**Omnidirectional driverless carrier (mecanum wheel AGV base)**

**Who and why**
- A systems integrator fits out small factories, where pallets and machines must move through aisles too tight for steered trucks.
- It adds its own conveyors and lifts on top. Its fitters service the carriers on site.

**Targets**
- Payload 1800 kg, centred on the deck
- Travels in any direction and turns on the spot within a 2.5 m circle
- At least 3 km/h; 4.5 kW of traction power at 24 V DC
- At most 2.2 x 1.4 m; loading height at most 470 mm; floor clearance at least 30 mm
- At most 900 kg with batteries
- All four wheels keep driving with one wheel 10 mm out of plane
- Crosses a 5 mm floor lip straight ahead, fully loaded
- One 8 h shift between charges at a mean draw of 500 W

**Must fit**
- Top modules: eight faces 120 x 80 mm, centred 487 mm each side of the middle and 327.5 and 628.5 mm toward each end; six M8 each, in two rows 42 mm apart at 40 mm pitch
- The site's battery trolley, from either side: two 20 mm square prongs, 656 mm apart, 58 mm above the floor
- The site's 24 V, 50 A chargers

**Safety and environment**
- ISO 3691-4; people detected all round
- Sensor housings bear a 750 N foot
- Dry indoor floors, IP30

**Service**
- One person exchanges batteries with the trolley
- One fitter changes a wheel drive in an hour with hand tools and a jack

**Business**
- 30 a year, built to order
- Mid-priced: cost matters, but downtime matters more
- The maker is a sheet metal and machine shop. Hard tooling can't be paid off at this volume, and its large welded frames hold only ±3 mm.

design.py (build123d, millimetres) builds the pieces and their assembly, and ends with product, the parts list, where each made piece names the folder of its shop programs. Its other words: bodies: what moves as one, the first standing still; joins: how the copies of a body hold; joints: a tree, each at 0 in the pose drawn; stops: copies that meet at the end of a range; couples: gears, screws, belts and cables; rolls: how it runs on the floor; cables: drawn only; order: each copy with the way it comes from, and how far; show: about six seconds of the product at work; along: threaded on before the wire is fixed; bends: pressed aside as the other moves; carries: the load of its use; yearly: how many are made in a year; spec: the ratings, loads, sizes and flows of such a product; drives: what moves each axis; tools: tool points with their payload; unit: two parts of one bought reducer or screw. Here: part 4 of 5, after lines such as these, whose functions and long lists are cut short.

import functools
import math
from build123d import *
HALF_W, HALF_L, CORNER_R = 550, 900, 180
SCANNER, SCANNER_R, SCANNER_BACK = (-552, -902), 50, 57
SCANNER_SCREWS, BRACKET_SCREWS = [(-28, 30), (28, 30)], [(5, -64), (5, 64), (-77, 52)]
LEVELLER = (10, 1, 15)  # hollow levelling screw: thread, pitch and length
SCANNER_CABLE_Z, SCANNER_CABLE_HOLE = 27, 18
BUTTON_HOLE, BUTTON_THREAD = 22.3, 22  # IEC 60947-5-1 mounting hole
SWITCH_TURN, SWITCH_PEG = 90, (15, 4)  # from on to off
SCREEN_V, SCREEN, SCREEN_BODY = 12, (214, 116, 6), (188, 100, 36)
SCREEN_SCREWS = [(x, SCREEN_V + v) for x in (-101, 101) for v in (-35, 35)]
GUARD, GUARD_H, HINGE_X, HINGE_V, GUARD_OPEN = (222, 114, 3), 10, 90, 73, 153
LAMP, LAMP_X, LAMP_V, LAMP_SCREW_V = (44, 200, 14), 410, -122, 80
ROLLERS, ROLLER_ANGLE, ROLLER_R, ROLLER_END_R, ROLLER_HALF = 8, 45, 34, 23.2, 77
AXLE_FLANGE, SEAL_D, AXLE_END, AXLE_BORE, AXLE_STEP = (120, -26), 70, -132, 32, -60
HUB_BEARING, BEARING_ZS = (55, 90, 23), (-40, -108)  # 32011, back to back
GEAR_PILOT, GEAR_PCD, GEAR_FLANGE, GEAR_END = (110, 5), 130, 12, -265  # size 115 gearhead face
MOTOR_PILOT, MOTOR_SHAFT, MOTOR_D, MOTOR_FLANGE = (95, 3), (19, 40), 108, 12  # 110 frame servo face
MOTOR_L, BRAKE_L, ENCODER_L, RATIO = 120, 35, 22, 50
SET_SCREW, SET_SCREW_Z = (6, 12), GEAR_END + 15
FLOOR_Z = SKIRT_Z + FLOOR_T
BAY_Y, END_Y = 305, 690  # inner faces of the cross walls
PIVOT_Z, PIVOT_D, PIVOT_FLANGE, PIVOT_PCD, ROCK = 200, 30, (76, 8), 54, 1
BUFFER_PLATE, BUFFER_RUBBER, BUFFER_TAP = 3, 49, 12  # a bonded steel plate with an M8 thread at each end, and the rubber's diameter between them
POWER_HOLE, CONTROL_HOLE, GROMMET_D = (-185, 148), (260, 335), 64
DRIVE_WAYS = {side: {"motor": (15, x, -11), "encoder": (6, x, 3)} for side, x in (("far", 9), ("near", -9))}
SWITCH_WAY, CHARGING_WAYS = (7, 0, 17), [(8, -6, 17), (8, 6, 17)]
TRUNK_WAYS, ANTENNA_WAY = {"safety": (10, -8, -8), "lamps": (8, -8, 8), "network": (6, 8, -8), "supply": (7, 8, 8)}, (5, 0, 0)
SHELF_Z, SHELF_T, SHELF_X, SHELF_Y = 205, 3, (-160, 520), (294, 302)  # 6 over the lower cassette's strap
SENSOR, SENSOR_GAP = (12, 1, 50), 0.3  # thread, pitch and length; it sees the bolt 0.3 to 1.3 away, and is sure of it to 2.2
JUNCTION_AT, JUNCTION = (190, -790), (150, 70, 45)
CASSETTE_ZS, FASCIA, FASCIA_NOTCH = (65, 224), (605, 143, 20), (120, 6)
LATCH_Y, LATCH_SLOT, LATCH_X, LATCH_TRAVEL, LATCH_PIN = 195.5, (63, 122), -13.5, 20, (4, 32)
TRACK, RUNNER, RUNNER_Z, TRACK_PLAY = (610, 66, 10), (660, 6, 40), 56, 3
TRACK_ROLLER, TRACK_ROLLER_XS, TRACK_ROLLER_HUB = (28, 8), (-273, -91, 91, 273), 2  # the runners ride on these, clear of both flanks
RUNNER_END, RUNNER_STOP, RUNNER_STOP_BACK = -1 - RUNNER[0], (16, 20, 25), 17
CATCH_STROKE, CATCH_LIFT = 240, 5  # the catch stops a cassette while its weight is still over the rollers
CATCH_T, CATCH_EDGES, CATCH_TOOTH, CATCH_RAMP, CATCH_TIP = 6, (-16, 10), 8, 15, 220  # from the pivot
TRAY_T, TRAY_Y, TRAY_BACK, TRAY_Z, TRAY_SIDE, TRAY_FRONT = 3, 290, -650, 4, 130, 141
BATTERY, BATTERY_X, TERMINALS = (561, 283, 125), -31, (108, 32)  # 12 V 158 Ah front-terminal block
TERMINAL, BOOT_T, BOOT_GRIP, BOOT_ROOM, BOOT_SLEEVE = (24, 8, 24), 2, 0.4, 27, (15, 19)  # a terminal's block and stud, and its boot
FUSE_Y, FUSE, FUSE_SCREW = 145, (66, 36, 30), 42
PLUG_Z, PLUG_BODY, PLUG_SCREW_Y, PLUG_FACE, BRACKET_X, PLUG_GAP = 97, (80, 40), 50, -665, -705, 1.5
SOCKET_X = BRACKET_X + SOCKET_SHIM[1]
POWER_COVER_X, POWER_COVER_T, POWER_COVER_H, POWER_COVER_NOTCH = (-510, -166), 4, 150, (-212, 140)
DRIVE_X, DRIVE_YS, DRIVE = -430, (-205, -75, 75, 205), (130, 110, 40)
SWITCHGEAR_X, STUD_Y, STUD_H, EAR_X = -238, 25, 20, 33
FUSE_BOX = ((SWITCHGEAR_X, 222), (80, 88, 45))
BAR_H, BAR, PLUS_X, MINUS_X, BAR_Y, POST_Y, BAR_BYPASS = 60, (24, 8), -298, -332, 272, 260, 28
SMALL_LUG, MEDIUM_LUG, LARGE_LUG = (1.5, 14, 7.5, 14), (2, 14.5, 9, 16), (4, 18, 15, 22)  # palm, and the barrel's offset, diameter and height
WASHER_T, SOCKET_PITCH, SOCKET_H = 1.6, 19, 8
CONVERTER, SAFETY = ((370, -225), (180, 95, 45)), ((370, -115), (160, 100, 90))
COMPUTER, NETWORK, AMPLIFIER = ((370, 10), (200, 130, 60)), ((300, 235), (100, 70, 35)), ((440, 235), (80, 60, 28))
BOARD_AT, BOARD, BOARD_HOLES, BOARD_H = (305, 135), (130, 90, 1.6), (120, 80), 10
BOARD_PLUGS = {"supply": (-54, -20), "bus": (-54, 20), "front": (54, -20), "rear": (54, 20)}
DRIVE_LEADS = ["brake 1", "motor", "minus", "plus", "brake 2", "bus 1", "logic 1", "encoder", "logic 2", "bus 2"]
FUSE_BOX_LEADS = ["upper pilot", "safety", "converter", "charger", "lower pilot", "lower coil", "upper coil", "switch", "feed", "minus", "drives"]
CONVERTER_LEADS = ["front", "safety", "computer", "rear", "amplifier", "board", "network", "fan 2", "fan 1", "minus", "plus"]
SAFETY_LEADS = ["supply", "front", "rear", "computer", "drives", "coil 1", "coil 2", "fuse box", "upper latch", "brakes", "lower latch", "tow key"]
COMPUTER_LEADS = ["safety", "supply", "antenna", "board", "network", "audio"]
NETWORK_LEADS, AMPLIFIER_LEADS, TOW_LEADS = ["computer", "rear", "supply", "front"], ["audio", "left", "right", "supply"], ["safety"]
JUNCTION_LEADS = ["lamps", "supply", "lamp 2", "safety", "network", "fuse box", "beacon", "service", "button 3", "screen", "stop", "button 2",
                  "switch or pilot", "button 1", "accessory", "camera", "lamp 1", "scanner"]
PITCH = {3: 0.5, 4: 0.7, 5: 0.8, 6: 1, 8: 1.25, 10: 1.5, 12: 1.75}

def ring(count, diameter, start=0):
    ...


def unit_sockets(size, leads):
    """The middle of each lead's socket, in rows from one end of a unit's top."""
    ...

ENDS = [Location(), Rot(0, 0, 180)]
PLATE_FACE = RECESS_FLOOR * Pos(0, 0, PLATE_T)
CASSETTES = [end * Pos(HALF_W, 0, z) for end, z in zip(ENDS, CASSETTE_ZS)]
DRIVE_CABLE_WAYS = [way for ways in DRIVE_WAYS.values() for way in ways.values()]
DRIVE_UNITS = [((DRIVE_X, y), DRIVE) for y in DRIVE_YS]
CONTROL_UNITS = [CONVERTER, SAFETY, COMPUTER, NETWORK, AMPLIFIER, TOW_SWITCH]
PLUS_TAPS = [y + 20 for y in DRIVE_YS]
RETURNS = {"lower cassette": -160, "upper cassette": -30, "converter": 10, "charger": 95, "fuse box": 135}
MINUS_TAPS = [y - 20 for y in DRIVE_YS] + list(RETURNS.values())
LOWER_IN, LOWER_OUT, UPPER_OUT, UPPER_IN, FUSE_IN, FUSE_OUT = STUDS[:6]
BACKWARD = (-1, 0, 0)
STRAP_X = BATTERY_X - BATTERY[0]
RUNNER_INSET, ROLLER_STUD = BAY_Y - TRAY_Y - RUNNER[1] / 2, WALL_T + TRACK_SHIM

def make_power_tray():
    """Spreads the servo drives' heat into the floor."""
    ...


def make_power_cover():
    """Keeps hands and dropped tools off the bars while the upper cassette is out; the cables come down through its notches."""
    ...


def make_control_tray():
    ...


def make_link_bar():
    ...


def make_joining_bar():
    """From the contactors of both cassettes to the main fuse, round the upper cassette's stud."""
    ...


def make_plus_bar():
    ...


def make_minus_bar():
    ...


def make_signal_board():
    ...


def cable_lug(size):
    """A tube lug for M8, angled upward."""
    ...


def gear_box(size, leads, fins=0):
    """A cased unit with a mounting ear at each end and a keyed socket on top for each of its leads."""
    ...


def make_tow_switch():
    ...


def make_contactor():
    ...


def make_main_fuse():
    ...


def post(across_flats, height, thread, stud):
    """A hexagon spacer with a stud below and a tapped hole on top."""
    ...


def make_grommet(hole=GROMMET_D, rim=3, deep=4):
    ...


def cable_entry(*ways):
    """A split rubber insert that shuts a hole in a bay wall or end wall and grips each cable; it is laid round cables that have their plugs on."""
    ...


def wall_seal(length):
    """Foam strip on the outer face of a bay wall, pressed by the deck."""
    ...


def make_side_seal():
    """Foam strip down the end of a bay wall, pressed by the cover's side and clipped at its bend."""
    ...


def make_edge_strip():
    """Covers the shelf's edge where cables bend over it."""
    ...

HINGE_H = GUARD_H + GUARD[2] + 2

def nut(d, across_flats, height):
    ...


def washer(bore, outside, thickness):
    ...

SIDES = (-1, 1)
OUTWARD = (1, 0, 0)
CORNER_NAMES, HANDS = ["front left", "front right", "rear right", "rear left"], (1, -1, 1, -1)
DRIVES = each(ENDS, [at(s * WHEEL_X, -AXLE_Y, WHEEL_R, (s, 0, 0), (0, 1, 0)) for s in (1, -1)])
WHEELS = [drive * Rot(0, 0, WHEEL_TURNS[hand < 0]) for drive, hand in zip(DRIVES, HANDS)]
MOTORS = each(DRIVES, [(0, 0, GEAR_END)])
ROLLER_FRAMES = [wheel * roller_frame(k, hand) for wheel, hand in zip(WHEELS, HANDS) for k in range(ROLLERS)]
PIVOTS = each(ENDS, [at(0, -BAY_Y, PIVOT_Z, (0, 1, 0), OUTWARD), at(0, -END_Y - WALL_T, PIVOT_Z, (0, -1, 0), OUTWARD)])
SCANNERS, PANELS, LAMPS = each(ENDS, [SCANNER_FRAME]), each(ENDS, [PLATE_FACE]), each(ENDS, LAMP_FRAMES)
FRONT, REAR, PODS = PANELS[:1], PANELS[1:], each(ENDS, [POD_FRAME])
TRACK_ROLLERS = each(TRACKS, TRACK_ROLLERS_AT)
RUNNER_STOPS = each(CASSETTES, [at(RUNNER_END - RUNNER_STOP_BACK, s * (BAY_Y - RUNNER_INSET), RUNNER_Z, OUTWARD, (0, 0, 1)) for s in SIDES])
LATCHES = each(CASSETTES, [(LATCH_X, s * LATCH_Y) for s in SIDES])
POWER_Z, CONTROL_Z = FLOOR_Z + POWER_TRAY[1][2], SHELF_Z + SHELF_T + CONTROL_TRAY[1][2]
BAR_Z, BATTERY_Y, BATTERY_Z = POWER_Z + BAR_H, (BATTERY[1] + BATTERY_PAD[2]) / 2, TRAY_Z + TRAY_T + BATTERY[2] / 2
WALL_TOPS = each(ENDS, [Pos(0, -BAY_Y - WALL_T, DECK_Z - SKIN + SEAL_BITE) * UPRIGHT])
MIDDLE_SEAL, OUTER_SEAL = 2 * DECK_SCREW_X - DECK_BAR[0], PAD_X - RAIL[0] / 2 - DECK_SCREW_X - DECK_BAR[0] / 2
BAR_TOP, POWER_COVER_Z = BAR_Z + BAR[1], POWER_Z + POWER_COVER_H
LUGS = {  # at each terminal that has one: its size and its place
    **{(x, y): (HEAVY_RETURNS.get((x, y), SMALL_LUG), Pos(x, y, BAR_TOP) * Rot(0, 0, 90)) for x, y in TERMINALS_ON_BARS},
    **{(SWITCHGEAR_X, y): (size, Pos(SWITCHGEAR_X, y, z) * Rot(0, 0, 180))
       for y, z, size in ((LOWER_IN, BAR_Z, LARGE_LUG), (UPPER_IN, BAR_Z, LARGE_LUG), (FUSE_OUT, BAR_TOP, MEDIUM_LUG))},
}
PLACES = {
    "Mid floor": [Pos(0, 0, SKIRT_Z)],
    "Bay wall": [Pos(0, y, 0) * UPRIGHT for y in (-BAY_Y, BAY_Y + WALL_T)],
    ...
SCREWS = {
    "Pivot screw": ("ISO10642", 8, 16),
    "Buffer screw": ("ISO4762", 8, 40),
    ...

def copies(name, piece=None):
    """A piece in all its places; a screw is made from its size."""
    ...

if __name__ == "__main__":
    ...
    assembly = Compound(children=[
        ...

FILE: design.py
        *copies("Rear power entry", cable_entry(*DRIVE_CABLE_WAYS, *CHARGING_WAYS)),  # Rear power entry
        *copies("Front control entry", cable_entry(*TRUNK_WAYS.values())),  # Front control entry
        *copies("Rear control entry", cable_entry(*TRUNK_WAYS.values(), ANTENNA_WAY)),  # Rear control entry
        *copies("Middle seal", wall_seal(MIDDLE_SEAL)),  # Middle seal
        *copies("Outer seal", wall_seal(OUTER_SEAL)),  # Outer seal
        *copies("Side seal", make_side_seal()),  # Side seal
        *copies("Bulkhead grommet", make_grommet(SCANNER_CABLE_HOLE, 1.5, 5.5)),  # Bulkhead grommet
        *copies("Edge strip", make_edge_strip()),  # Edge strip
        *copies("Power tray", make_power_tray()),  # Power tray
        *copies("Power tray screw"),  # Power tray screw
        *copies("Servo drive", gear_box(DRIVE, DRIVE_LEADS, fins=8)),  # Servo drive
        *copies("Main fuse", make_main_fuse()),  # Main fuse
        *copies("Fuse box", gear_box(FUSE_BOX[1], FUSE_BOX_LEADS)),  # Fuse box
        *copies("Contactor", make_contactor()),  # Contactor
        *copies("Power gear screw"),  # Power gear screw
        *copies("Insulator", post(16, BAR_H, 5, 5)),  # Insulator
        *copies("Joining bar", make_joining_bar()),  # Joining bar
        *copies("Link bar", make_link_bar()),  # Link bar
        *copies("Plus bar", make_plus_bar()),  # Plus bar
        *copies("Minus bar", make_minus_bar()),  # Minus bar
        *copies("Bar screw"),  # Bar screw
        *copies("Small lug", cable_lug(SMALL_LUG)),  # Small lug
        *copies("Medium lug", cable_lug(MEDIUM_LUG)),  # Medium lug
        *copies("Large lug", cable_lug(LARGE_LUG)),  # Large lug
        *copies("Terminal washer", washer(8.4, 16, WASHER_T)),  # Terminal washer
        *copies("Bar nut", nut(8, 13, 6.8)),  # Bar nut
        *copies("Terminal screw"),  # Terminal screw
        *copies("Cover post", post(13, POWER_COVER_H, 5, 5)),  # Cover post
        *copies("Power cover", make_power_cover()),  # Power cover
        *copies("Power cover screw"),  # Power cover screw
        *copies("Control tray", make_control_tray()),  # Control tray
        *copies("Control tray nut", nut(5, 8, 4.7)),  # Control tray nut
        *copies("Converter", gear_box(CONVERTER[1], CONVERTER_LEADS, fins=7)),  # Converter
        *copies("Safety controller", gear_box(SAFETY[1], SAFETY_LEADS)),  # Safety controller
        *copies("Navigation computer", gear_box(COMPUTER[1], COMPUTER_LEADS, fins=12)),  # Navigation computer
        *copies("Network switch", gear_box(NETWORK[1], NETWORK_LEADS)),  # Network switch
        *copies("Amplifier", gear_box(AMPLIFIER[1], AMPLIFIER_LEADS, fins=5)),  # Amplifier
        *copies("Tow switch", make_tow_switch()),  # Tow switch
        *copies("Control gear screw"),  # Control gear screw
        *copies("Board spacer", post(5.5, BOARD_H, 3, 5)),  # Board spacer
        *copies("Signal board", make_signal_board()),  # Signal board
        *copies("Board screw"),  # Board screw
    ])


# ======== The product's lists


def named(name, part=0, of=1):
    """The copies of a piece, or one of equal shares of them."""
    count = len(PLACES[name]) // of
    return [f"{name}-{part * count + k + 1}" for k in range(count)]


def shares(names, part, of):
    return [copy for name in names for copy in named(name, part, of)]


def point(frame, *xyz):
    return [round(v, 3) for v in (frame * Pos(*xyz)).position]


def pointing(frame, way=(0, 0, 1)):
    return [round(v, 6) + 0.0 for v in ((frame * Pos(way)).position - frame.position).normalized()]


def dishes(i):
    return named("Right hand dish" if HANDS[i] > 0 else "Left hand dish", i // 2, 2)


def thread(d, start, end, male=False, pitch=None):
    return {"male": male, "d": d, "pitch": pitch or PITCH[d], "from": list(start), "to": list(end)}


def made(material, finish):
    return {"material": material, "finish": finish}


def bought(name, finish, material, grams, *threads):
    return {"bought": name, "finish": finish, "material": material, "grams": grams, **({"threads": list(threads)} if threads else {})}


ORANGE, GREY, BLACK, AMBER = "#f4680f paint", "#b9bdb9 paint", "black plastic", "#ffa40a plastic"
STEEL, SHEET_ALU = "mild steel S235", "aluminium 5052-H32"
FRAME = ["Mid floor", "Bay wall", "End wall", "Nose floor", "Bulkhead", "Shelf", "Socket bracket", "Latch keeper", "Trolley socket", "Well wall",
         "Wheel arch", "Screw lug", "Stop bar", "Side rail", "Deck bar", "Load pad", "Hatch frame", "Sill", "Runner stop", "Shelf ledge", "Upper socket bracket", "Catch block"]
MADE = {
    **{name: made(STEEL, ORANGE) for name in FRAME + ["Cradle pan", "Cradle cheek", "Cradle end", "Scanner bracket", "Cassette tray", "Catch pin"]},
    **{name: made(STEEL, "zinc steel") for name in ("Camera bracket", "Battery strap", "Chock", "Safety catch")},
    **{name: made(SHEET_ALU, ORANGE) for name in ("Cover", "Hatch")},
    **{name: made(SHEET_ALU, "#a4a8ab anodised aluminium") for name in ("Front plate", "Rear plate")},
    **{name: made("aluminium 6061-T6", "aluminium") for name in ("Power tray", "Control tray")},
    **{name: made("copper", "#b3261e paint") for name in ("Joining bar", "Link bar", "Plus bar")},  # insulating epoxy coat, masked at the terminals
    "Minus bar": made("copper", "black paint"),
    **{name: made("ductile iron", GREY) for name in ("Right hand dish", "Left hand dish")},
    **{name: made("PA12", ORANGE) for name in ("Upper guard", "Lower guard")},
    **{name: made("ABS", ORANGE) for name in ("End shell", "Cassette front")},
    **{name: made("steel C45", "blackened steel") for name in ("Hub housing", "Pivot pin")},
    "Axle": made("alloy steel 42CrMo4", "zinc steel"),  # bar bought quenched and tempered
    "Spindle": made("case-hardening steel 16MnCr5", "steel"),
    "Roller core": made("aluminium 6061-T6", "grey paint"),  # the tread's bonding primer
    "Tread": made("rubber", "#c2a23c rubber"),  # polyurethane rubber of 95 Shore A, cured on the primed core and keyed in its grooves
    "Runner": made("structural steel S355", ORANGE),
    "Pivot bush": made("phosphor bronze", "bronze"),
    "Shell block": made("ABS", "grey plastic"),
    "Track": made("acetal (POM)", "#f4680f plastic"),
    "Battery pad": made("foam", "black rubber"),
    "Filter mat": made("foam", "grey rubber"),
    "Power cover": made("ABS V0", "grey plastic"),
    "Screen guard": made("acrylic", "clear"),
    "Camera pane": made("acrylic", "clear"),
    "Pad seal": made("rubber", "black rubber"),
    "Signal board": made("FR4", "green"),
    **{name: made(STEEL, ORANGE) for name in ("Bulkhead stay", "Upper guard arm")},
    "Track shim": made(SHEET_ALU, "aluminium"),
}
GEARHEAD = "planetary gearbox, size 115, two stages, 50:1, 260 N m rated, 416 N m peak, 520 N m at an emergency stop"
MOTOR = "brushless servo motor 24 V 1125 W, 3000 rpm, with 24 V 6 N m holding brake and absolute sin/cos safety encoder"
HUB_UNIT, ROLLER_UNIT = "tapered roller bearing 32011, 55 x 90 x 23", "combined needle roller and needle thrust bearing 15 x 21 x 20, shielded, greased for life"
TRACK_ROLLER_UNIT = "stud-type track roller 28 x 8, M8, sealed"
SCANNER_UNIT, LAMP_UNIT, BEACON_UNIT = "safety laser scanner 24 V 5 W, 270 deg", "LED light bar 24 V 3 W, amber", "LED beacon with sounder 24 V 4 W"
SWITCH_UNIT, BUTTON_UNIT, STOP_UNIT = "main switch 25 A, rotary, with detents", "push button 22 mm, 24 V", "emergency stop button 22 mm, two NC contacts"
HINGE_UNIT, LATCH_UNIT = "hinge 34 mm", "spring latch with 8 mm bolt and hold-open detent"
BARREL = thread(BUTTON_THREAD, (0, 0, 0), (0, 0, -16), True, 1)
PANEL_NUT = bought("panel nut M22 x 1", "zinc steel", "steel", 4, thread(BUTTON_THREAD, (0, 0, 0), (0, 0, 4), pitch=1))
SWITCHGEAR_STUDS = [thread(8, (0, s * STUD_Y, BAR_H), (0, s * STUD_Y, BAR_H + STUD_H), True) for s in SIDES]
BOUGHT = {
    **{name: {"bought": f"{kind} {'' if kind == 'TAPPING' else 'M'}{d}x{length}"} for name, (kind, d, length) in SCREWS.items()},
    "Wheel screw": {"bought": "ISO4762 M12x35", "finish": "zinc steel"},
    "Spindle screw": {"bought": "ISO10642 M8x25", "finish": "blackened steel"},
    "Speaker screw": {"bought": "ISO10642 M4x8", "finish": "blackened steel"},
    "Cover screw": {"bought": "ISO10642 M5x16", "finish": ORANGE},
    "Hatch screw": {"bought": "ISO10642 M5x10", "finish": ORANGE},
    "Front screw": {"bought": "ISO10642 M5x25", "finish": ORANGE},
    "Plate screw": {"bought": "ISO7380 M5x16", "finish": "stainless steel"},
    "Arm screw": {"bought": "ISO4762 M8x16", "finish": ORANGE},
    "Set screw": {"bought": "ISO4026 M6x12"},
    "Wheel washer": {"bought": "ISO7089 M12", "finish": "zinc steel"},
    "Dowel": {"bought": "ISO2338 6x10"},
    "Clinch nut": {"bought": "CLINCH M5"},
    "Tray stud": {"bought": "STUD M5x16"},
    "Plate nut": bought("glue-on nut M5 with a 16 base", "zinc steel", "steel", 5, thread(5, (0, 0, 0), (0, 0, 10))),
    "Runner stop screw": {"bought": "ISO4017 M8x30"},
    "Runner stop nut": {"bought": "ISO4032 M8"},
    "Stop screw": {"bought": "ISO4017 M12x80"},
    "Stop nut": {"bought": "ISO4032 M12"},
    "Levelling screw": bought("hollow levelling screw M10 x 1, 15 long, for an M5 screw", "zinc steel", "steel", 6, thread(LEVELLER[0], (0, 0, 0), (0, 0, LEVELLER[2]), True, LEVELLER[1])),
    "Levelling nut": {"bought": "ISO4035 M10x1"},
    "Sensor nut": {"bought": "ISO4035 M12x1"},
    "Catch clip": {"bought": "DIN6799 8"},
    "Terminal washer": {"bought": "ISO7089 M8"},
    "Pivot shim": bought("pack of hardened shim rings DIN 988, 30 x 42, 3.4 thick", "steel", "steel", 18),
    "Socket shim": bought("pack of shim rings DIN 988, 5 x 10, 4 thick", "steel", "steel", 2),
    "Cover shim": bought("slotted shim 20 x 14 x 2 for M5", "stainless steel", "steel", 3),
    "Track roller stud": bought(TRACK_ROLLER_UNIT, "steel", "steel", 14, thread(8, (0, 0, 0), (0, 0, -ROLLER_STUD), True)),
    "Track roller ring": bought(TRACK_ROLLER_UNIT, "steel", "steel", 28),
    "Latch sensor": bought("inductive safety sensor M12 x 1, flush, 24 V, 4 mm range", "stainless steel", "steel", 30, thread(SENSOR[0], (0, 0, 0), (0, 0, SENSOR[2]), True, SENSOR[1])),
    "Fan": bought("brushless fan 24 V 3 W, 80 x 80 x 25, 70 m3/h", BLACK, "plastic", 85),
    "Small lug": bought("angled tube cable lug 10 mm2, M8", "copper", "copper", 7),
    "Medium lug": bought("angled tube cable lug 16 mm2, M8", "copper", "copper", 12),
    "Large lug": bought("angled tube cable lug 50 mm2, M8", "copper", "copper", 35),
    "Cover post": bought("insulating spacer 150 mm, M5", "grey plastic", "plastic", 30, thread(5, (0, 0, 0), (0, 0, -5), True), thread(5, (0, 0, POWER_COVER_H), (0, 0, POWER_COVER_H - 11))),
    "Hinge nut": {"bought": "ISO4032 M3"},
    "Guard nut": {"bought": "ISO4032 M3"},
    "Guard bumper": bought("push-in rubber bumper for a 3.4 hole in 3 plate", "grey rubber", "rubber EPDM", 0.3),
    "Control tray nut": {"bought": "ISO4032 M5"},
    "Inlet nut": {"bought": "ISO4032 M4"},
    "Antenna nut": {"bought": "ISO4035 M6"},
    "Bar nut": {"bought": "ISO4032 M8"},
    "Hub bearing cone": bought(HUB_UNIT, "steel", "steel", 350),
    "Hub bearing cup": bought(HUB_UNIT, "steel", "steel", 200),
    "Roller bearing inner": bought(ROLLER_UNIT, "steel", "steel", 6),
    "Roller bearing outer": bought(ROLLER_UNIT, "steel", "steel", 24),
    "Shaft seal": bought("radial shaft seal 70 x 90 x 10, NBR", "black rubber", "rubber NBR", 35),
    "Hub cap": bought("sealing cap 42 x 7, NBR on steel", "grey rubber", "rubber NBR", 15),
    "Lock nut": bought("self-locking bearing nut KM11, M55 x 2", "steel", "steel", 150, thread(HUB_BEARING[0], (0, 0, 0), (0, 0, 11), pitch=2)),
    "Gearhead case": bought(GEARHEAD, "black paint", "steel", 6300, *(thread(8, (*p, GEAR_END), (*p, GEAR_END + 22)) for p in ring(4, GEAR_PCD, 45))),
    "Gearhead output": bought(GEARHEAD, "steel", "steel", 1000),
    "Gearhead input": bought(GEARHEAD, "steel", "steel", 500, thread(SET_SCREW[0], (-22, 0, SET_SCREW_Z), (-9, 0, SET_SCREW_Z))),
    "Motor stator": bought(MOTOR, "dark grey paint", "aluminium", 3900),
    "Motor rotor": bought(MOTOR, "steel", "steel", 1500),
    "Motor brake": bought(MOTOR, "blackened steel", "steel", 1100),
    "Motor encoder": bought(MOTOR, BLACK, "plastic", 150),
    "Buffer": bought("rubber spring 50 x 45, 220 N/mm, bonded steel plate with M8 at each end", "black rubber", "rubber NR", 180, thread(8, (0, 0, 0), (0, 0, -BUFFER_TAP))),
    "Fan mesh": bought("stainless wire mesh, 2 mm openings, 0.5 wire, cut to 80 x 80", "stainless steel", "steel", 8),
    "Intake mesh": bought("stainless wire mesh, 2 mm openings, 0.5 wire, cut to 30 x 580", "stainless steel", "steel", 22),
    "Slot strip": bought("self-adhesive rubber strip 8 x 4, cut to length", "black rubber", "rubber EPDM", 22),
    "Bulkhead grommet": bought("slit rubber grommet for an 18 hole in 8 plate and a 7 cable", "black rubber", "rubber EPDM", 3),
    **{f"{name} entry": bought(f"split cable entry for a 64 hole in 8 plate, sealing {count} cable{'s' * (count > 1)}", "black rubber", "rubber EPDM", 35)
       for name, count in (("Front power", 5), ("Rear power", 6), ("Front control", 4), ("Rear control", 5), ("Front nose", 1), ("Rear nose", 2))},
    **{f"{name} seal": bought("self-adhesive closed-cell foam strip 25 x 8, cut to length", "black rubber", "foam", 6) for name in ("Middle", "Outer", "Side")},
    "Plus boot": bought("insulating battery terminal boot for 50 mm2, red", "red rubber", "rubber EPDM", 9),
    "Minus boot": bought("insulating battery terminal boot for 50 mm2, black", "black rubber", "rubber EPDM", 9),
    "Edge strip": bought("self-adhesive edge protector for 3 plate", BLACK, "PVC", 7),
    "Battery": bought("lead-acid traction battery 12 V 158 Ah", "dark grey plastic", "plastic", 50800),
    "Battery fuse": bought("bolt-down fuse 250 A in a covered holder", BLACK, "plastic", 120),
    "Battery plug": bought("blind-mating battery plug 2 x 250 A, shrouded contacts, bridged pilot contacts", "red plastic", "plastic", 300),
    "Battery socket": bought("blind-mating battery socket 2 x 250 A, floating shrouded pins, two pilot pins", "red plastic", "plastic", 350),
    "Handle": bought("recessed handle 204 x 85", BLACK, "plastic", 110),
    "Latch body": bought(LATCH_UNIT, ORANGE, "steel", 90),
    "Latch bolt": bought(LATCH_UNIT, "zinc steel", "steel", 45),
    "Speaker": bought("loudspeaker 8 ohm 10 W with grille", "#2c2e30 plastic", "plastic", 300),
    "Scanner base": bought(SCANNER_UNIT, "#e8c414 paint", "aluminium", 600, *(thread(5, (-SCANNER_BACK, y, z), (10 - SCANNER_BACK, y, z)) for y, z in SCANNER_SCREWS)),
    "Scanner hood": bought(SCANNER_UNIT, BLACK, "plastic", 300),
    "Line camera": bought("line-following camera 24 V 3 W with ring lamp", BLACK, "aluminium", 150, *(thread(4, (x, 0, 0), (x, 0, -8)) for x in (-17, 17))),
    "Junction box": bought("junction box with plug sockets and Ethernet switch, 24 V", "grey plastic", "plastic", 350),
    "Light bar base": bought(LAMP_UNIT, BLACK, "plastic", 130, *(thread(4, (0, s * LAMP_SCREW_V, 0), (0, s * LAMP_SCREW_V, 10)) for s in SIDES)),
    "Light bar lens": bought(LAMP_UNIT, AMBER, "plastic", 50),
    "Main switch body": bought(SWITCH_UNIT, "#f0c419 plastic", "plastic", 150, BARREL),
    "Main switch knob": bought(SWITCH_UNIT, "#c4161c plastic", "plastic", 40),
    "Button body": bought(BUTTON_UNIT, "chrome", "zinc", 45, BARREL),
    "Red cap": bought(BUTTON_UNIT, "#a8141a plastic", "plastic", 2),
    "Blue cap": bought(BUTTON_UNIT, "#1d3577 plastic", "plastic", 2),
    "Green cap": bought(BUTTON_UNIT, "#3f9a52 plastic", "plastic", 2),
    "Stop body": bought(STOP_UNIT, "chrome", "zinc", 70, BARREL),
    "Stop mushroom": bought(STOP_UNIT, "#e8362a plastic", "plastic", 12),
    "Beacon base": bought(BEACON_UNIT, BLACK, "plastic", 110, BARREL),
    "Beacon lens": bought(BEACON_UNIT, "#ff8c0a plastic", "plastic", 50),
    "Ethernet port": bought("RJ45 panel socket with cap", BLACK, "plastic", 30, BARREL),
    "USB port": bought("USB panel socket", BLACK, "plastic", 15, BARREL),
    "Panel nut": PANEL_NUT,
    "Rear panel nut": PANEL_NUT,
    "Touch panel": bought("7 inch touch panel 24 V 8 W", "#3a3c3e plastic", "plastic", 600, *(thread(3, (x, v - SCREEN_V, 0), (x, v - SCREEN_V, SCREEN[2] - 1)) for x, v in SCREEN_SCREWS)),
    "Hinge foot": bought(HINGE_UNIT, "stainless steel", "steel", 12),
    "Hinge leaf": bought(HINGE_UNIT, "stainless steel", "steel", 10),
    "Charging inlet": bought("charging inlet 24 V 50 A with lid and two pilot contacts", "grey plastic", "plastic", 180),
    "Accessory socket": bought("18-pin industrial socket with lid", "grey paint", "aluminium", 280),
    "Antenna": bought("Wi-Fi antenna 2.4 GHz", BLACK, "plastic", 25, thread(6, (0, 0, 0), (0, 0, -12), True)),
    "Servo drive": bought("servo drive 24 V, 60 A rated, 120 A peak, with 80 A fuse, precharge, separate logic and brake supplies, "
                          "safe torque off, safe brake control and safe speed over CANopen Safety", "#30353b paint", "aluminium", 800),
    "Main fuse": bought("fuse 500 A in its holder", BLACK, "plastic", 200, *SWITCHGEAR_STUDS),
    "Fuse box": bought("fuse and relay box 24 V: self-resetting breakers of 5 to 63 A, charge relay 63 A, dual-battery selector", BLACK, "plastic", 400),
    "Contactor": bought("sealed DC contactor 24 V 500 A", BLACK, "plastic", 450, *SWITCHGEAR_STUDS),
    "Insulator": bought("insulating post 60 mm, M5", "#8a2018 plastic", "plastic", 25, thread(5, (0, 0, 0), (0, 0, -5), True), thread(5, (0, 0, BAR_H), (0, 0, BAR_H - 11))),
    "Board spacer": bought("hexagon spacer M3 x 10", "brass", "brass", 2, thread(3, (0, 0, 0), (0, 0, -5), True), thread(3, (0, 0, BOARD_H), (0, 0, BOARD_H - 7))),
    "Converter": bought("DC/DC converter 24 V 20 A with fused outputs", "aluminium", "aluminium", 900),
    "Safety controller": bought("safety controller 24 V 6 W with CANopen Safety and a two-pole safe output of 4 A", "#e8c414 plastic", "plastic", 700),
    "Navigation computer": bought("fanless navigation and motion computer 24 V 35 W with Wi-Fi", "#30353b paint", "aluminium", 1600),
    "Network switch": bought("Ethernet switch 24 V 4 W", "#2a4d8f paint", "aluminium", 300),
    "Tow switch": bought("key switch 24 V in its box, spring return, two NO contacts", "grey plastic", "plastic", 180),
    "Amplifier": bought("audio amplifier 24 V 2 x 10 W", "aluminium", "aluminium", 150),
}
PLANNED_THREADS = {"Axle": [thread(HUB_BEARING[0], (0, 0, AXLE_END), (0, 0, BEARING_ZS[1] + 1), True, 2)]}
PIECES = {name: {"folder": name.lower().replace(" ", "_"), **MADE[name]} if name in MADE else BOUGHT[name] for name in PLACES}
for name, threads in PLANNED_THREADS.items():
    PIECES[name]["threads"] = threads

# ---- What moves as one
CRADLE = ["Cradle pan", "Cradle cheek", "Cradle end", "Pivot bush"]
CARTRIDGE = ["Hub housing", "Housing screw", "Hub bearing cup", "Shaft seal", "Gearhead case", "Gearhead screw", "Motor stator", "Motor brake", "Motor encoder", "Motor screw"]
WHEEL = ["Axle", "Hub cap", "Lock nut", "Hub bearing cone", "Gearhead output", "Dowel", "Wheel washer", "Wheel screw", "Spindle", "Roller bearing inner", "Spindle screw"]
CASSETTE = ["Cassette tray", "Runner", "Clinch nut", "Cassette front", "Front screw", "Handle", "Handle screw", "Latch body", "Latch screw", "Battery",
            "Plus boot", "Minus boot", "Battery pad", "Battery strap", "Strap screw", "Battery fuse", "Fuse screw", "Battery plug", "Plug screw", "Catch pin", "Catch clip", "Slot strip"]
CASSETTE_NAMES, ALL_ROLLERS = ["lower cassette", "upper cassette"], 4 * ROLLERS
ROLLER_NAMES = [f"{corner} roller {k + 1}" for corner in CORNER_NAMES for k in range(ROLLERS)]
LATCH_NAMES = [f"{cassette} latch {k}" for cassette in CASSETTE_NAMES for k in (1, 2)]
CATCH_NAMES = [f"{cassette} catch" for cassette in CASSETTE_NAMES]
TRACK_ROLLER_NAMES = [f"track roller {k + 1}" for k in range(len(TRACK_ROLLERS))]
CARRIERS = ["front axle", "front axle", "frame", "frame"]
BODIES = {
    "frame": ["Mid floor-1"],
    "front axle": shares(CRADLE + CARTRIDGE, 0, 2),
    **{f"{corner} wheel": shares(WHEEL, i, 4) + dishes(i) for i, corner in enumerate(CORNER_NAMES)},
    **{f"{corner} rotor": shares(["Motor rotor", "Gearhead input", "Set screw"], i, 4) for i, corner in enumerate(CORNER_NAMES)},
    **{name: shares(["Roller core", "Tread", "Roller bearing outer"], k, ALL_ROLLERS) for k, name in enumerate(ROLLER_NAMES)},
    **{name: shares(CASSETTE, c, 2) for c, name in enumerate(CASSETTE_NAMES)},
    **{name: named("Latch bolt", k, 4) for k, name in enumerate(LATCH_NAMES)},
    **{name: named("Safety catch", c, 2) for c, name in enumerate(CATCH_NAMES)},
    **{name: [ring] for name, ring in zip(TRACK_ROLLER_NAMES, named("Track roller ring"))},
    "screen guard": shares(["Screen guard", "Hinge leaf", "Guard screw", "Guard nut", "Guard bumper"], 0, 1),
    "main switch": ["Main switch knob-1"],
}


def joint(name, kind, on, frame, way=(0, 0, 1), **more):
    return {"name": name, "type": kind, "on": on, "moves": name, "at": point(frame), "axis": pointing(frame, way), **more}


JOINTS = [
    joint("front axle", "hinge", "frame", PIVOTS[0], range=[-ROCK, ROCK], holds_by="load"),  # keeps all four wheels on an uneven floor
    *(joint(f"{corner} wheel", "hinge", CARRIERS[i], Pos(DRIVES[i].position), OUTWARD) for i, corner in enumerate(CORNER_NAMES)),
    *(joint(f"{corner} rotor", "hinge", CARRIERS[i], Pos(MOTORS[i].position), OUTWARD) for i, corner in enumerate(CORNER_NAMES)),
    *(joint(name, "hinge", f"{CORNER_NAMES[k // ROLLERS]} wheel", ROLLER_FRAMES[k]) for k, name in enumerate(ROLLER_NAMES)),
    *(joint(name, "slide", "frame", CASSETTES[c] * Pos(RUNNER_END / 2, 0, RUNNER_Z), OUTWARD, range=[0, RUNNER[0]], comes_out=True,
            after={**{latch: LATCH_TRAVEL for latch in LATCH_NAMES[2 * c:2 * c + 2]}, CATCH_NAMES[c]: CATCH_LIFT}) for c, name in enumerate(CASSETTE_NAMES)),
    *(joint(name, "hinge", CASSETTE_NAMES[c], PLACES["Safety catch"][c] * Pos(0, 0, CATCH_T / 2), range=[0, CATCH_LIFT], holds_by="hand") for c, name in enumerate(CATCH_NAMES)),
    *(joint(name, "hinge", "frame", place * Pos(0, 0, TRACK_ROLLER_HUB + TRACK_ROLLER[1] / 2)) for name, place in zip(TRACK_ROLLER_NAMES, TRACK_ROLLERS)),
    *(joint(name, "slide", CASSETTE_NAMES[k // 2], LATCHES[k] * Pos(0, 0, 40), range=[0, LATCH_TRAVEL],
            holds_by=[f"Latch body-{k + 1}", f"Latch bolt-{k + 1}"]) for k, name in enumerate(LATCH_NAMES)),
    joint("screen guard", "hinge", "frame", PLATE_FACE * Pos(0, HINGE_V, HINGE_H), BACKWARD, range=[0, GUARD_OPEN], holds_by="hand"),
    joint("main switch", "hinge", "frame", PLACES["Main switch knob"][0], range=[0, SWITCH_TURN], holds_by=["Main switch body-1", "Main switch knob-1"]),
]


def joined(first, second, how):
    """Joins each copy of the more numerous piece to its share of the other."""
    a, b = (named(p) if isinstance(p, str) else p for p in (first, second))
    count = max(len(a), len(b))
    return [[a[k * len(a) // count], b[k * len(b) // count], how] for k in range(count)]


def crossed(first, second, how):
    return [[a, b, how] for a in first for b in second]


WELDS = [
    ("Bay wall", "Mid floor"), ("Trolley socket", "Bay wall"), ("Well wall", "Bay wall"), ("Well wall", "End wall"), ("Wheel arch", "Well wall"),
    ("Wheel arch", "Trolley socket"), ("Screw lug", "Wheel arch"), ("Stop bar", "Bay wall"), ("Stop bar", "End wall"), ("Nose floor", "End wall"),
    ("Bulkhead", "Nose floor"), ("Load pad", "Side rail"), ("Shelf ledge", "Bay wall"), ("Hatch frame", "Bay wall"), ("Sill", "Bay wall"),
    ("Bulkhead stay", "Bulkhead"), ("Bulkhead stay", "End wall"), ("Socket bracket", "Mid floor"), ("Catch block", "Bay wall"), ("Upper socket bracket", "Shelf"),
    ("Cradle cheek", "Cradle pan"), ("Runner", "Cassette tray"), ("Catch pin", "Cassette tray"),
]
JOINS = [
    *(join for a, b in WELDS for join in joined(a, b, "weld")),  # MAG fillet welds, stitched on thin plate
    *crossed(shares(["Side rail", "Deck bar"], 0, 1), shares(["Bay wall", "End wall"], 0, 1), "weld"),
    *crossed(named("Latch keeper"), named("Bay wall"), "weld"),
    *([stop, f"Bay wall-{1 + (place.position.Y > 0)}", "weld"] for stop, place in zip(named("Runner stop"), PLACES["Runner stop"])),
    *(join for e in range(2) for join in crossed(named("Cradle end", e, 2), named("Cradle cheek", e, 2), "weld")),
    *joined("Tray stud", "Shelf", "press"),
    *joined("Clinch nut", "Cassette tray", "press"),
    *joined("Pivot bush", "Cradle cheek", "press"),
    *joined("Hub bearing cup", "Hub housing", "press"),
    *joined("Hub bearing cone", "Axle", "press"),
    *joined("Shaft seal", "Hub housing", "press"),  # its rubber jacket is 0.3 oversize and its lip 1.5 undersize; drawn as fitted
    *joined("Hub cap", "Axle", "press"),
    *(join for i in range(4) for join in crossed(named("Dowel", i, 4), dishes(i), "press")),
    *joined("Roller bearing outer", "Roller core", "press"),
    *joined("Tread", "Roller core", "overmould"),
    *joined("Gearhead output", "Axle", "press"),
    *joined("Light bar lens", "Light bar base", "glue"),  # one bought unit, closed by its maker
    *(join for c in range(2) for join in joined(named("Battery pad", c, 2)[:2], named("Cassette tray", c, 2), "glue")),
    *(join for c in range(2) for join in joined(named("Battery pad", c, 2)[2:], named("Battery", c, 2)[:1], "glue")),
    *joined("Shell block", "End shell", "glue"),
    *joined("Plate nut", "End shell", "glue"),
    *(join for name in ("Middle seal", "Outer seal", "Side seal") for join in joined(name, "Bay wall", "glue")),
    *([f"{end} {kind} entry-1", wall, "press"] for end, wall in zip(("Front", "Rear"), named("Bay wall")) for kind in ("power", "control")),
    *([f"{end} {entry}", wall, "press"] for end, wall in zip(("Front", "Rear"), named("End wall")) for entry in ("control entry-2", "nose entry-1")),
    *(join for name in ("Plus boot", "Minus boot") for join in joined(name, "Battery", "press")),
    *joined("Intake mesh", "Mid floor", "glue"),
    *joined("Filter mat", "Intake mesh", "glue"),
    *joined("Camera pane", "Nose floor", "glue"),
    *joined("Pad seal", "Cover", "glue"),
    *joined("Slot strip", "Cassette tray", "glue"),
    *joined("Edge strip", "Shelf", "glue"),
]

# ---- Order of assembly
# Screws of wheels, drives, pivots and stops get medium thread locker; hub bearings and pivots are greased as they go in. Neither is drawn
ABOVE, BELOW = (0, 0, 1), (0, 0, -1)


def put(names, way, travel):
    return [{"put": [names] if isinstance(names, str) else names, "from": list(way), "travel": travel}]


def fit(name, part=0, of=1, way=ABOVE, travel=40):
    """Copies that come along a way of their own frame; those that come the same way share a step."""
    steps = {}
    for copy in named(name, part, of):
        steps.setdefault(tuple(pointing(PLACES[name][int(copy.rpartition("-")[2]) - 1], way)), []).append(copy)
    return [step for direction, names in steps.items() for step in put(names, direction, travel)]


def bring(names, *moves):
    """Pieces that come in round corners; the moves run from their place outward."""
    return [{"put": [names] if isinstance(names, str) else names, "path": [list(move) for move in moves]}]


def unit(names, k, way=ABOVE, travel=80):
    """The parts of one bought unit go in together."""
    return put([f"{name}-{k + 1}" for name in names], pointing(PLACES[names[0]][k], way), travel)


def group(name, first, *steps):
    return [{"group": name, "steps": [{"put": first}, *(step for some in steps for step in some)]}]


def frame_group():
    return group(
        "frame", ["Mid floor-1"],
        fit("Bay wall", way=(0, 1, 0), travel=60), put("Socket bracket-1", ABOVE, 380), fit("Shelf ledge", travel=230), fit("Runner stop"), fit("Catch block", way=BELOW),
        fit("Latch keeper", way=OUTWARD, travel=60),
        put(named("Trolley socket"), ABOVE, 380), put(named("Well wall"), ABOVE, 380),
        put(named("Wheel arch"), ABOVE, 380), fit("Screw lug"), put(named("Stop bar"), ABOVE, 140), fit("End wall", travel=60),
        put(named("Side rail"), ABOVE, 60), fit("Deck bar"), fit("Load pad"), fit("Hatch frame"), fit("Nose floor", way=(0, -1, 0), travel=60),
        put(named("Bulkhead"), ABOVE, 380), fit("Bulkhead stay", travel=210), fit("Sill"))

def roller_group(k):
    rings = ["Roller bearing inner", "Roller bearing outer"]
    return group(ROLLER_NAMES[k], named("Roller core", k, ALL_ROLLERS), fit("Tread", k, ALL_ROLLERS, travel=170),  # the tread is moulded on
                 unit(rings, 2 * k, travel=30), fit("Spindle", k, ALL_ROLLERS, BELOW, 180), unit(rings, 2 * k + 1, travel=30))


def wheel_group(i):
    rollers, out = range(i * ROLLERS, (i + 1) * ROLLERS), pointing(WHEELS[i])
    return [step for k in rollers for step in roller_group(k)] + group(
        f"{CORNER_NAMES[i]} wheel", dishes(i)[:1], fit("Dowel", i, 4, travel=20), put(dishes(i)[1], out, 30),
        *(put(f"@{ROLLER_NAMES[k]}", pointing(ROLLER_FRAMES[k], OUTWARD), 90) for k in rollers), fit("Spindle screw", i, 4, travel=30))


def cartridge_group(i):
    rings = ["Hub bearing cone", "Hub bearing cup"]
    return group(
        f"{CORNER_NAMES[i]} drive", named("Hub housing", i, 4), unit(rings, 2 * i, BELOW, 50), fit("Shaft seal", i, 4, travel=20), fit("Axle", i, 4, travel=110),
        unit(rings, 2 * i + 1, BELOW, 70), fit("Lock nut", i, 4), unit(["Gearhead case", "Gearhead output", "Gearhead input"], i, BELOW),
        fit("Gearhead screw", i, 4, travel=30), unit(["Motor stator", "Motor rotor", "Motor brake", "Motor encoder"], i, BELOW, 50), fit("Motor screw", i, 4, travel=30),
        fit("Set screw", i, 4, travel=60), fit("Hub cap", i, 4, travel=15))


def cradle_group(e):
    return group(
        f"cradle {e + 1}", named("Cradle pan", e, 2), put(named("Cradle cheek", e, 2), ABOVE, 30), put(named("Cradle end", e, 2), ABOVE, 220),
        fit("Pivot bush", e, 2, travel=20), fit("Chock") if e else [])


def plate_groups():
    guard = group(
        "guard", ["Screen guard-1"], *(unit(["Hinge foot", "Hinge leaf"], k, travel=30) for k in range(2)), fit("Guard screw", travel=15), fit("Guard nut", travel=15),
        fit("Guard bumper", way=BELOW, travel=15))
    front = group(
        "plate 1", ["Front plate-1"], fit("Touch panel", travel=50), fit("Touch panel screw", travel=15), unit(["Main switch body", "Main switch knob"], 0),
        *(put([f"Button body-{k + 1}", f"{colour} cap-1"], pointing(PLATE_FACE), 50) for k, colour in enumerate(("Red", "Blue", "Green"))),
        unit(["Stop body", "Stop mushroom"], 0), unit(["Beacon base", "Beacon lens"], 0), fit("Ethernet port"), fit("USB port"), fit("Panel nut", travel=60),
        put("@guard", pointing(PLATE_FACE), 50), fit("Hinge screw", travel=15), fit("Hinge nut", travel=20))
    rear = group(
        "plate 2", ["Rear plate-1"], unit(["Stop body", "Stop mushroom"], 1), unit(["Beacon base", "Beacon lens"], 1), fit("Rear panel nut", travel=60),
        fit("Charging inlet"), fit("Accessory socket"), fit("Inlet screw", travel=20), fit("Inlet nut"), fit("Antenna"), fit("Antenna nut"))
    return guard + front + rear


def nose_groups(e):
    inward = pointing(ENDS[e], (0, 1, 0))
    shell = group(
        f"shell {e + 1}", named("End shell", e, 2), put(named("Shell block", e, 2), inward, 220), fit("Plate nut", e, 2, travel=20),
        *(unit(["Light bar base", "Light bar lens"], 2 * e + k, travel=30) for k in range(2)), fit("Light bar screw", e, 2, travel=20))
    scanner = group(f"scanner {e + 1}", named("Scanner bracket", e, 2), fit("Levelling screw", e, 2, travel=20), fit("Levelling nut", e, 2, travel=20),
                    unit(["Scanner base", "Scanner hood"], e, OUTWARD, 30), fit("Scanner screw", e, 2, travel=20))
    camera = group(f"camera {e + 1}", named("Camera bracket", e, 2), fit("Line camera", e, 2, BELOW, 60), fit("Camera screw", e, 2, travel=20))
    guard = group(f"upper guard {e + 1}", named("Upper guard", e, 2), fit("Upper guard arm", e, 2, BELOW, 100), fit("Upper guard screw", e, 2, travel=25))
    return shell + scanner + camera + guard


def cassette_group(c):
    out, pads, batteries = pointing(CASSETTES[c], OUTWARD), named("Battery pad", c, 2), named("Battery", c, 2)
    boots = sorted((place.position.Z, boot) for name in ("Plus boot", "Minus boot") for boot, place in zip(named(name, c, 2), PLACES[name][2 * c:]))
    return group(
        CASSETTE_NAMES[c], named("Cassette tray", c, 2), put(named("Runner", c, 2), ABOVE, 110), fit("Catch pin", c, 2, travel=10), fit("Clinch nut", c, 2, travel=10),
        fit("Safety catch", c, 2, travel=15), fit("Catch clip", c, 2, BACKWARD, 15), fit("Slot strip", c, 2, BELOW, 10),
        fit("Cassette front", c, 2), fit("Front screw", c, 2), fit("Handle", c, 2), fit("Handle screw", c, 2, travel=25), fit("Battery plug", c, 2), fit("Plug screw", c, 2, travel=20),
        fit("Battery fuse", c, 2), fit("Fuse screw", c, 2, travel=15),
        put(pads[:2], ABOVE, 120), put(batteries[0], ABOVE, 150), put(pads[2:], ABOVE, 120), put(batteries[1], ABOVE, 150),
        [{"put": named("Battery strap", c, 2), "path": [[-4 * v for v in out], [0, 0, 150]]}], fit("Strap screw", c, 2, travel=15),
        *(bring(boot, [-25 * v for v in out], (0, 0, 130)) for _, boot in boots))


def tray_groups():
    power = group(
        "power gear", ["Power tray-1"], fit("Servo drive"), fit("Main fuse"), fit("Fuse box"), fit("Contactor"), fit("Power gear screw", travel=15), fit("Insulator"),
        fit("Joining bar"), fit("Link bar"), fit("Plus bar"), fit("Minus bar"), fit("Bar screw"), fit("Small lug"), fit("Medium lug"), fit("Large lug"),
        fit("Terminal washer"), fit("Bar nut"), fit("Terminal screw"), fit("Cover post", travel=15))
    control = group(
        "control gear", ["Control tray-1"], *(fit(name) for name in ("Converter", "Safety controller", "Navigation computer", "Network switch", "Amplifier", "Tow switch")),
        fit("Control gear screw", travel=15), fit("Board spacer"), fit("Signal board"), fit("Board screw"))
    shelf = group(
        "shelf", ["Shelf-1"], put("Upper socket bracket-1", ABOVE, 40), fit("Tray stud", way=BELOW, travel=30), fit("Edge strip", way=BACKWARD, travel=15),
        fit("Socket shim", 1, 2, travel=10), fit("Battery socket", 1, 2), fit("Socket screw", 1, 2, travel=20), put("@control gear", ABOVE, 140), fit("Control tray nut", travel=15))
    return power + control + shelf


ORDER = [
    *frame_group(), {"put": ["@frame"]},
    *fit("Bulkhead grommet", way=BELOW, travel=20),
    *(step for end in ("Front", "Rear") for kind in ("power", "control", "nose") for step in fit(f"{end} {kind} entry", travel=20)),
    *(step for k, seat in enumerate(RUNNER_STOPS) for step in group(f"runner stop {k + 1}", named("Runner stop screw", k, 4), fit("Runner stop nut", k, 4, BELOW, 30))
      + put(f"@runner stop {k + 1}", pointing(seat), 30)),
    *fit("Buffer", way=BELOW), *fit("Buffer screw"),
    *cradle_group(0), *cradle_group(1), *put("@cradle 1", BELOW, 240), *put("@cradle 2", BELOW, 240),
    *put(named("Pivot shim"), ABOVE, 80), *fit("Pivot pin", travel=30), *fit("Pivot screw", travel=20), *fit("Chock screw", travel=90),
    *(step for k in range(2) for step in group(f"stop {k + 1}", named("Stop screw", k, 2), fit("Stop nut", k, 2, BELOW, 80)) + put(f"@stop {k + 1}", ABOVE, 70)),
    *(step for i in range(4) for step in cartridge_group(i) + put(f"@{CORNER_NAMES[i]} drive", pointing(DRIVES[i]), 540)), *fit("Housing screw"),
    *(step for i in range(4) for step in wheel_group(i) + put(f"@{CORNER_NAMES[i]} wheel", pointing(WHEELS[i]), 200)),
    *fit("Wheel washer"), *fit("Wheel screw"),
    *tray_groups(), *put("@power gear", BACKWARD, 380), *fit("Power tray screw", travel=15), *fit("Intake mesh"), *fit("Filter mat"),
    *fit("Socket shim", 0, 2, travel=10), *fit("Battery socket", 0, 2), *fit("Socket screw", 0, 2, travel=20),
    *fit("Track shim", travel=35), *fit("Track", travel=35), *fit("Track screw"),
    *(step for k in range(len(TRACK_ROLLERS)) for step in unit(["Track roller stud", "Track roller ring"], k, travel=25)),
    *(step for name in ("Fan mesh", "Fan", "Fan screw") for k, s in enumerate(SIDES) for step in bring(named(name, k, 2), (0, -s * 40, 0), (-80, 0, 0), (0, 0, 140))),
    *(step for name in ("Latch sensor", "Sensor nut") for c, s in enumerate((1, -1)) for step in bring(named(name, c, 2), (-s * 35, 0, 0), (0, 0, 40), (s * 130, 0, 0))),
    *put("@shelf", OUTWARD, 720), *fit("Shelf screw", travel=15), *put("Power cover-1", BACKWARD, 390), *fit("Power cover screw", travel=15),
    *plate_groups(), *nose_groups(0), *nose_groups(1),
    *fit("Camera pane"), *put("@camera 1", ABOVE, 380), *put("@camera 2", ABOVE, 380), *fit("Camera foot screw", travel=15), *fit("Junction box"), *fit("Junction screw", travel=15),
    *put("@shell 1", ABOVE, 400), *put("@shell 2", ABOVE, 400), *fit("Shell screw", travel=25),
    *(step for e in range(2) for step in put(named("Lower guard", e, 2), pointing(SCANNERS[e], OUTWARD), 220)), *fit("Lower guard screw", travel=25),
    # Scanners, upper guards and control plates go on from outside; the leads of each nose are plugged in through the opening behind its plate
    *(step for e in range(2) for step in bring(f"@scanner {e + 1}", (0, 0, 55), [170 * v for v in pointing(SCANNERS[e], OUTWARD)])), *fit("Scanner foot screw", travel=25),
    *(step for e in range(2) for step in put(f"@upper guard {e + 1}", pointing(PODS[e], OUTWARD), 220)), *fit("Arm screw", travel=25),
    *(step for e in range(2) for step in put(f"@plate {e + 1}", pointing(PANELS[e]), 70)), *fit("Plate screw", travel=25),
    *(step for name in ("Middle seal", "Outer seal", "Side seal") for e in range(2) for step in put(named(name, e, 2), pointing(WALL_TOPS[e]), 10)),
    *fit("Cover", travel=400),
    *(step for shim, place in zip(named("Cover shim"), PLACES["Cover shim"]) for step in bring(shim, *([25 * v for v in pointing(place, way)] for way in ((0, 1, 0), ABOVE)))),
    *fit("Cover screw", travel=20), *fit("Pad seal", travel=20), *fit("Hatch"), *fit("Hatch screw", travel=20), *fit("Speaker", travel=50), *fit("Speaker screw", travel=15),
    *(step for c in range(2) for step in cassette_group(c) + put(f"@{CASSETTE_NAMES[c]}", pointing(CASSETTES[c], OUTWARD), 700)),  # its catch rides up over the block
    *({"put": [f"Latch body-{k + 1}", f"Latch bolt-{k + 1}"], "path": [[0, 0, LATCH_TRAVEL + 1], [40 * v for v in pointing(latch, OUTWARD)]]} for k, latch in enumerate(LATCHES)),
    *fit("Latch screw", travel=30),
]

# ---- Electrics
# Cassettes, 24 V: each has 2 x 12 V behind its own 250 A fuse, and 50 mm2 from its socket to its own 500 A contactor and to the minus bar. No rail touches the frame.
#   Each socket's pilot cable tells the fuse box that the plug is home, and brings it that cassette's voltage (fused 5 A), so the box lives while all else is off.
#   The main switch, on its own cable through the front junction box to the fuse box, lets the selector there feed the coils of the two contactors.
#   It closes the fuller cassette's first, on the dead bus, and the other's only within 0.5 V of the bus.
#   Neither closes unless its plug is home, so no plug mates under load, an empty socket is dead, and so are all bars with the switch off.
# Switched rail, 24 V, 240 A and 460 A for seconds (halved by the drives while one cassette is off): joining bar and 500 A main fuse.
#   From it the fuse box (feed 16 mm2, return 10 mm2) feeds the converter (30 A, 10 mm2) and the drives' logic and encoders (5 A), which stay on through a stop.
#   Each lead has the lug of its own section: 10, 16 or 50 mm2.
#   Charging inlet, 50 A, 16 mm2: through the box's 63 A breaker and charge relay. Its pilot contacts go by the rear junction box and safety trunk to the safety controller,
#   which bars travel while a plug is in, and only then lets the relay close; else the inlet is dead.
# Drive rail, 24 V, 220 A and 440 A for seconds: behind both 500 A safety contactors; plus bar to four servo drives, 10 mm2, 55 A each and 110 A for seconds, fused 80 A in the drive.
#   Each drive: one cable with the motor's three phases and its brake (24 V 0.5 A), one to its encoder, a bus cable with CANopen Safety and safe torque off, and a logic cable.
# Brake rail, 24 V, 2 A: from a two-pole, tested safe output of the safety controller, on a cable of its own from drive to drive. The brakes have no other supply.
#   Each drive's safe brake control is a second switch in series, so one stuck contact or short frees no brake. With the main switch off the brakes are on.
#   Towing: the load comes off and the hatch is opened. The brakes lift, with torque off, only while the tow key there is held over (two channels, its own cable),
#   the main switch is on, both stops are out and reset, and no wheel passes 0.3 m/s. The red button is the reset and nothing else.
# Logic rail, 24 V, 20 A, from the converter: safety controller, computer, switch, amplifier, signal board, both fans, and the junction box in each nose.
#   Safety controller: both stops and both scanners on two channels, the reset button, the charger's pilot and the accessory socket's stops come in on the safety trunks,
#   each cassette's latch sensor on its own cable, and each wheel's safe speed and direction on the drives' bus; by these it switches the scanners' fields.
#   At a stop or an open latch the drives brake to a stand (stop category 1), then it drops both safety contactors, the drives' torque and the brake rail.
#   Signal board: four light bars and two beacons (0.2 A each) and the function buttons, on the lamp trunks; RS485 to the computer.
#   Network switch: computer, touch panel, scanners, cameras and service port, on the network trunks. Amplifier: both speakers.
#   The fans run whenever the vehicle is on or charging, and blow the drives' heat and the batteries' gas out through the axle bays.
#   Closed cable entries and foam strips seal both bay walls, so that none of that air comes back.
# Cables end in lugs or in plugs, and are tied down with slack for the axle's rocking; only their ways are drawn
RED, BLACK_LEAD, ORANGE_LEAD, GREEN_LEAD, GREY_LEAD, YELLOW_LEAD = (f"{c} rubber" for c in ("red", "black", "orange", "green", "grey", "yellow"))
X, Y, Z = Vector(1, 0, 0), Vector(0, 1, 0), Vector(0, 0, 1)
SHELF_TOP = SHELF_Z + SHELF_T


def via(xyz, way, frame=Location(), body="frame"):
    return [body, point(frame, *xyz), pointing(frame, tuple(way))]


def cable(d, finish, *through):
    return {"d": d, "finish": finish, "through": list(through)}


def sockets(gear, leads, floor):
    """The top of each lead's socket on a cased unit."""
    (x, y), size = gear
    return {lead: (x + u, y + v, floor + size[2] + SOCKET_H) for lead, (u, v) in unit_sockets(size, leads).items()}


ON_DRIVES, ON_FUSE_BOX = [sockets(gear, DRIVE_LEADS, POWER_Z) for gear in DRIVE_UNITS], sockets(FUSE_BOX, FUSE_BOX_LEADS, POWER_Z)
ON_CONVERTER, ON_SAFETY, ON_COMPUTER, ON_NETWORK, ON_AMPLIFIER, ON_TOW_SWITCH = (
    sockets(gear, leads, CONTROL_Z)
    for gear, leads in zip(CONTROL_UNITS, (CONVERTER_LEADS, SAFETY_LEADS, COMPUTER_LEADS, NETWORK_LEADS, AMPLIFIER_LEADS, TOW_LEADS)))
ON_JUNCTION = sockets((JUNCTION_AT, JUNCTION), JUNCTION_LEADS, FLOOR_Z)


def lug(x, y):
    """The mouth of the lug on a terminal."""
    (_, offset, _, high), place = LUGS[x, y]
    return point(place, offset, 0, high)


def return_lug(name):
    return lug(MINUS_X, RETURNS[name])


def board_plug(name):
    return (BOARD_AT[0] + BOARD_PLUGS[name][0], BOARD_AT[1] + BOARD_PLUGS[name][1], CONTROL_Z + BOARD_H + BOARD[2] + 9)


def loop(d, finish, start, end, rise=45):
    """From one upright socket over to another."""
    a, b = Vector(start), Vector(end)
    top = ((a.X + b.X) / 2, (a.Y + b.Y) / 2, max(a.Z, b.Z) + rise)
    return cable(d, finish, via(start, Z), via(top, Vector(b.X - a.X, b.Y - a.Y)), via(end, -Z))


def along_shelf(d, y):
    """Under the upper cassette, to the shelf's far edge."""
    return [via((x, y, SHELF_TOP + d / 2 + 3), -X) for x in (100, SHELF_X[0])]


def into_bay(d, y):
    """Along the shelf and down through a notch of the power cover."""
    return [*along_shelf(d, y), via((SHELF_X[0] - 36, y, POWER_COVER_Z - 6), -0.6 * X - Z)]


def battery_cables():
    cables, x, y = [], STRAP_X - 2 * TERMINAL[1], BATTERY_Y + TERMINALS[0] - 4
    for name, frame in zip(CASSETTE_NAMES, CASSETTES):
        cables.append(cable(13, BLACK_LEAD, *(via((x, s * y, BATTERY_Z - TERMINALS[1]), Y, frame, name) for s in SIDES)))
        plus, minus = ((x, s * y, BATTERY_Z + TERMINALS[1]) for s in (1, -1))
        fuse_in, fuse_out, plug_plus, plug_minus = ((TRAY_BACK + 24, end, PLUG_Z) for end in (FUSE_Y + FUSE[0] / 2, FUSE_Y - FUSE[0] / 2, PLUG_BODY[0] / 2, -PLUG_BODY[0] / 2))
        for colour, way, ends in ((RED, -Y, (plus, fuse_in)), (RED, -Y, (fuse_out, plug_plus)), (BLACK_LEAD, Y, (minus, plug_minus))):
            cables.append(cable(13, colour, *(via(end, way, frame, name) for end in ends)))
    back, side = HALF_W + SOCKET_X - 20, PLUG_BODY[0] / 2
    low, high = (z + PLUG_Z for z in CASSETTE_ZS)
    ends = {1: [via((-215, 115, 178), Y - X), via(lug(SWITCHGEAR_X, LOWER_IN), -Z)], -1: [via((-270, -115, 185), -X - 0.3 * Y), via(return_lug("lower cassette"), -Z)]}
    upper_ends = {1: [via((-230, -40, 174), Y - 0.4 * X + 0.2 * Z), via(lug(SWITCHGEAR_X, UPPER_IN), -Z)], -1: [via((-290, -15, 180), -X), via(return_lug("upper cassette"), -Z)]}
    for s, colour in ((1, RED), (-1, BLACK_LEAD)):
        cables.append(cable(13, colour, via((back, s * side, low), s * Y), *ends[s]))
        u = -s  # the upper cassette faces the other way, so its plus pole lies toward -y
        cables.append(cable(13, colour, via((-back, u * side, high), u * Y), via((-back, u * 95, high - 55), -Z), *along_shelf(13, u * 95),
                            via((SHELF_X[0] - 45, u * 85, POWER_COVER_Z - 4), -X - u * Y - 1.5 * Z), *upper_ends[s]))
    cables.append(cable(6, GREY_LEAD, via((back - 10, 0, low), -X), via((-222, 60, 150), Y), via((-228, 160, 152), Y), via(ON_FUSE_BOX["lower pilot"], -Z)))
    cables.append(cable(6, GREY_LEAD, via((10 - back, 0, high), X), via((207, 50, high - 30), Y - 0.5 * Z), via((180, 114, high - 70), -X - Z), *into_bay(6, 114),
                        via((-208, 165, 155), Y - 0.6 * Z), via(ON_FUSE_BOX["upper pilot"], -Z)))
    return cables


def drive_cables():
    cables, (hole_x, hole_z) = [], POWER_HOLE
    for n, i in enumerate((0, 1, 3, 2)):
        on, e, carrier = ON_DRIVES[n], -1 if i < 2 else 1, CARRIERS[i]
        ways = DRIVE_WAYS["far" if DRIVES[i].position.X > 0 else "near"]
        cables.append(loop(7, RED, lug(PLUS_X, PLUS_TAPS[n]), on["plus"], 35))
        cables.append(loop(7, BLACK_LEAD, lug(MINUS_X, MINUS_TAPS[n]), on["minus"], 23))
        motor, encoder = point(MOTORS[i], MOTOR_D / 2 + 18, 0, -70), point(MOTORS[i], 44, 0, -MOTOR_L - BRAKE_L - 9)
        for lead, colour, plug in (("motor", ORANGE_LEAD, motor), ("encoder", GREEN_LEAD, encoder)):
            start, (d, dx, dz) = on[lead], ways[lead]
            x, z = hole_x + dx, hole_z + dz
            run = [via((x + 55, e * 385, z), X, body=carrier), via((plug[0] - 48, e * 385, z), X, body=carrier)] if plug[0] > x + 130 else []
            cables.append(cable(d, colour, via(start, Z), via((-310, start[1], 178 + dz), X), via((x, e * (BAY_Y - 10), z), e * Y), via((x, e * (BAY_Y + 30), z), e * Y),
                                *run, via(plug, e * Y, body=carrier)))
    for a, b in zip(ON_DRIVES, ON_DRIVES[1:]):
        cables += [loop(5, GREY_LEAD, a["bus 2"], b["bus 1"], 30), loop(5, RED, a["logic 2"], b["logic 1"], 50), loop(5, YELLOW_LEAD, a["brake 2"], b["brake 1"], 30)]
    return cables + [loop(5, RED, ON_FUSE_BOX["drives"], ON_DRIVES[-1]["logic 2"], 85)]


def from_gear(d, finish, start, y, *onward):
    """From the control gear down to the shelf."""
    return cable(d, finish, via(start, Z), via((start[0] - 60, (start[1] + y) / 2, 365), -X), via((195, y, 290), -Z - 0.5 * X), *onward)
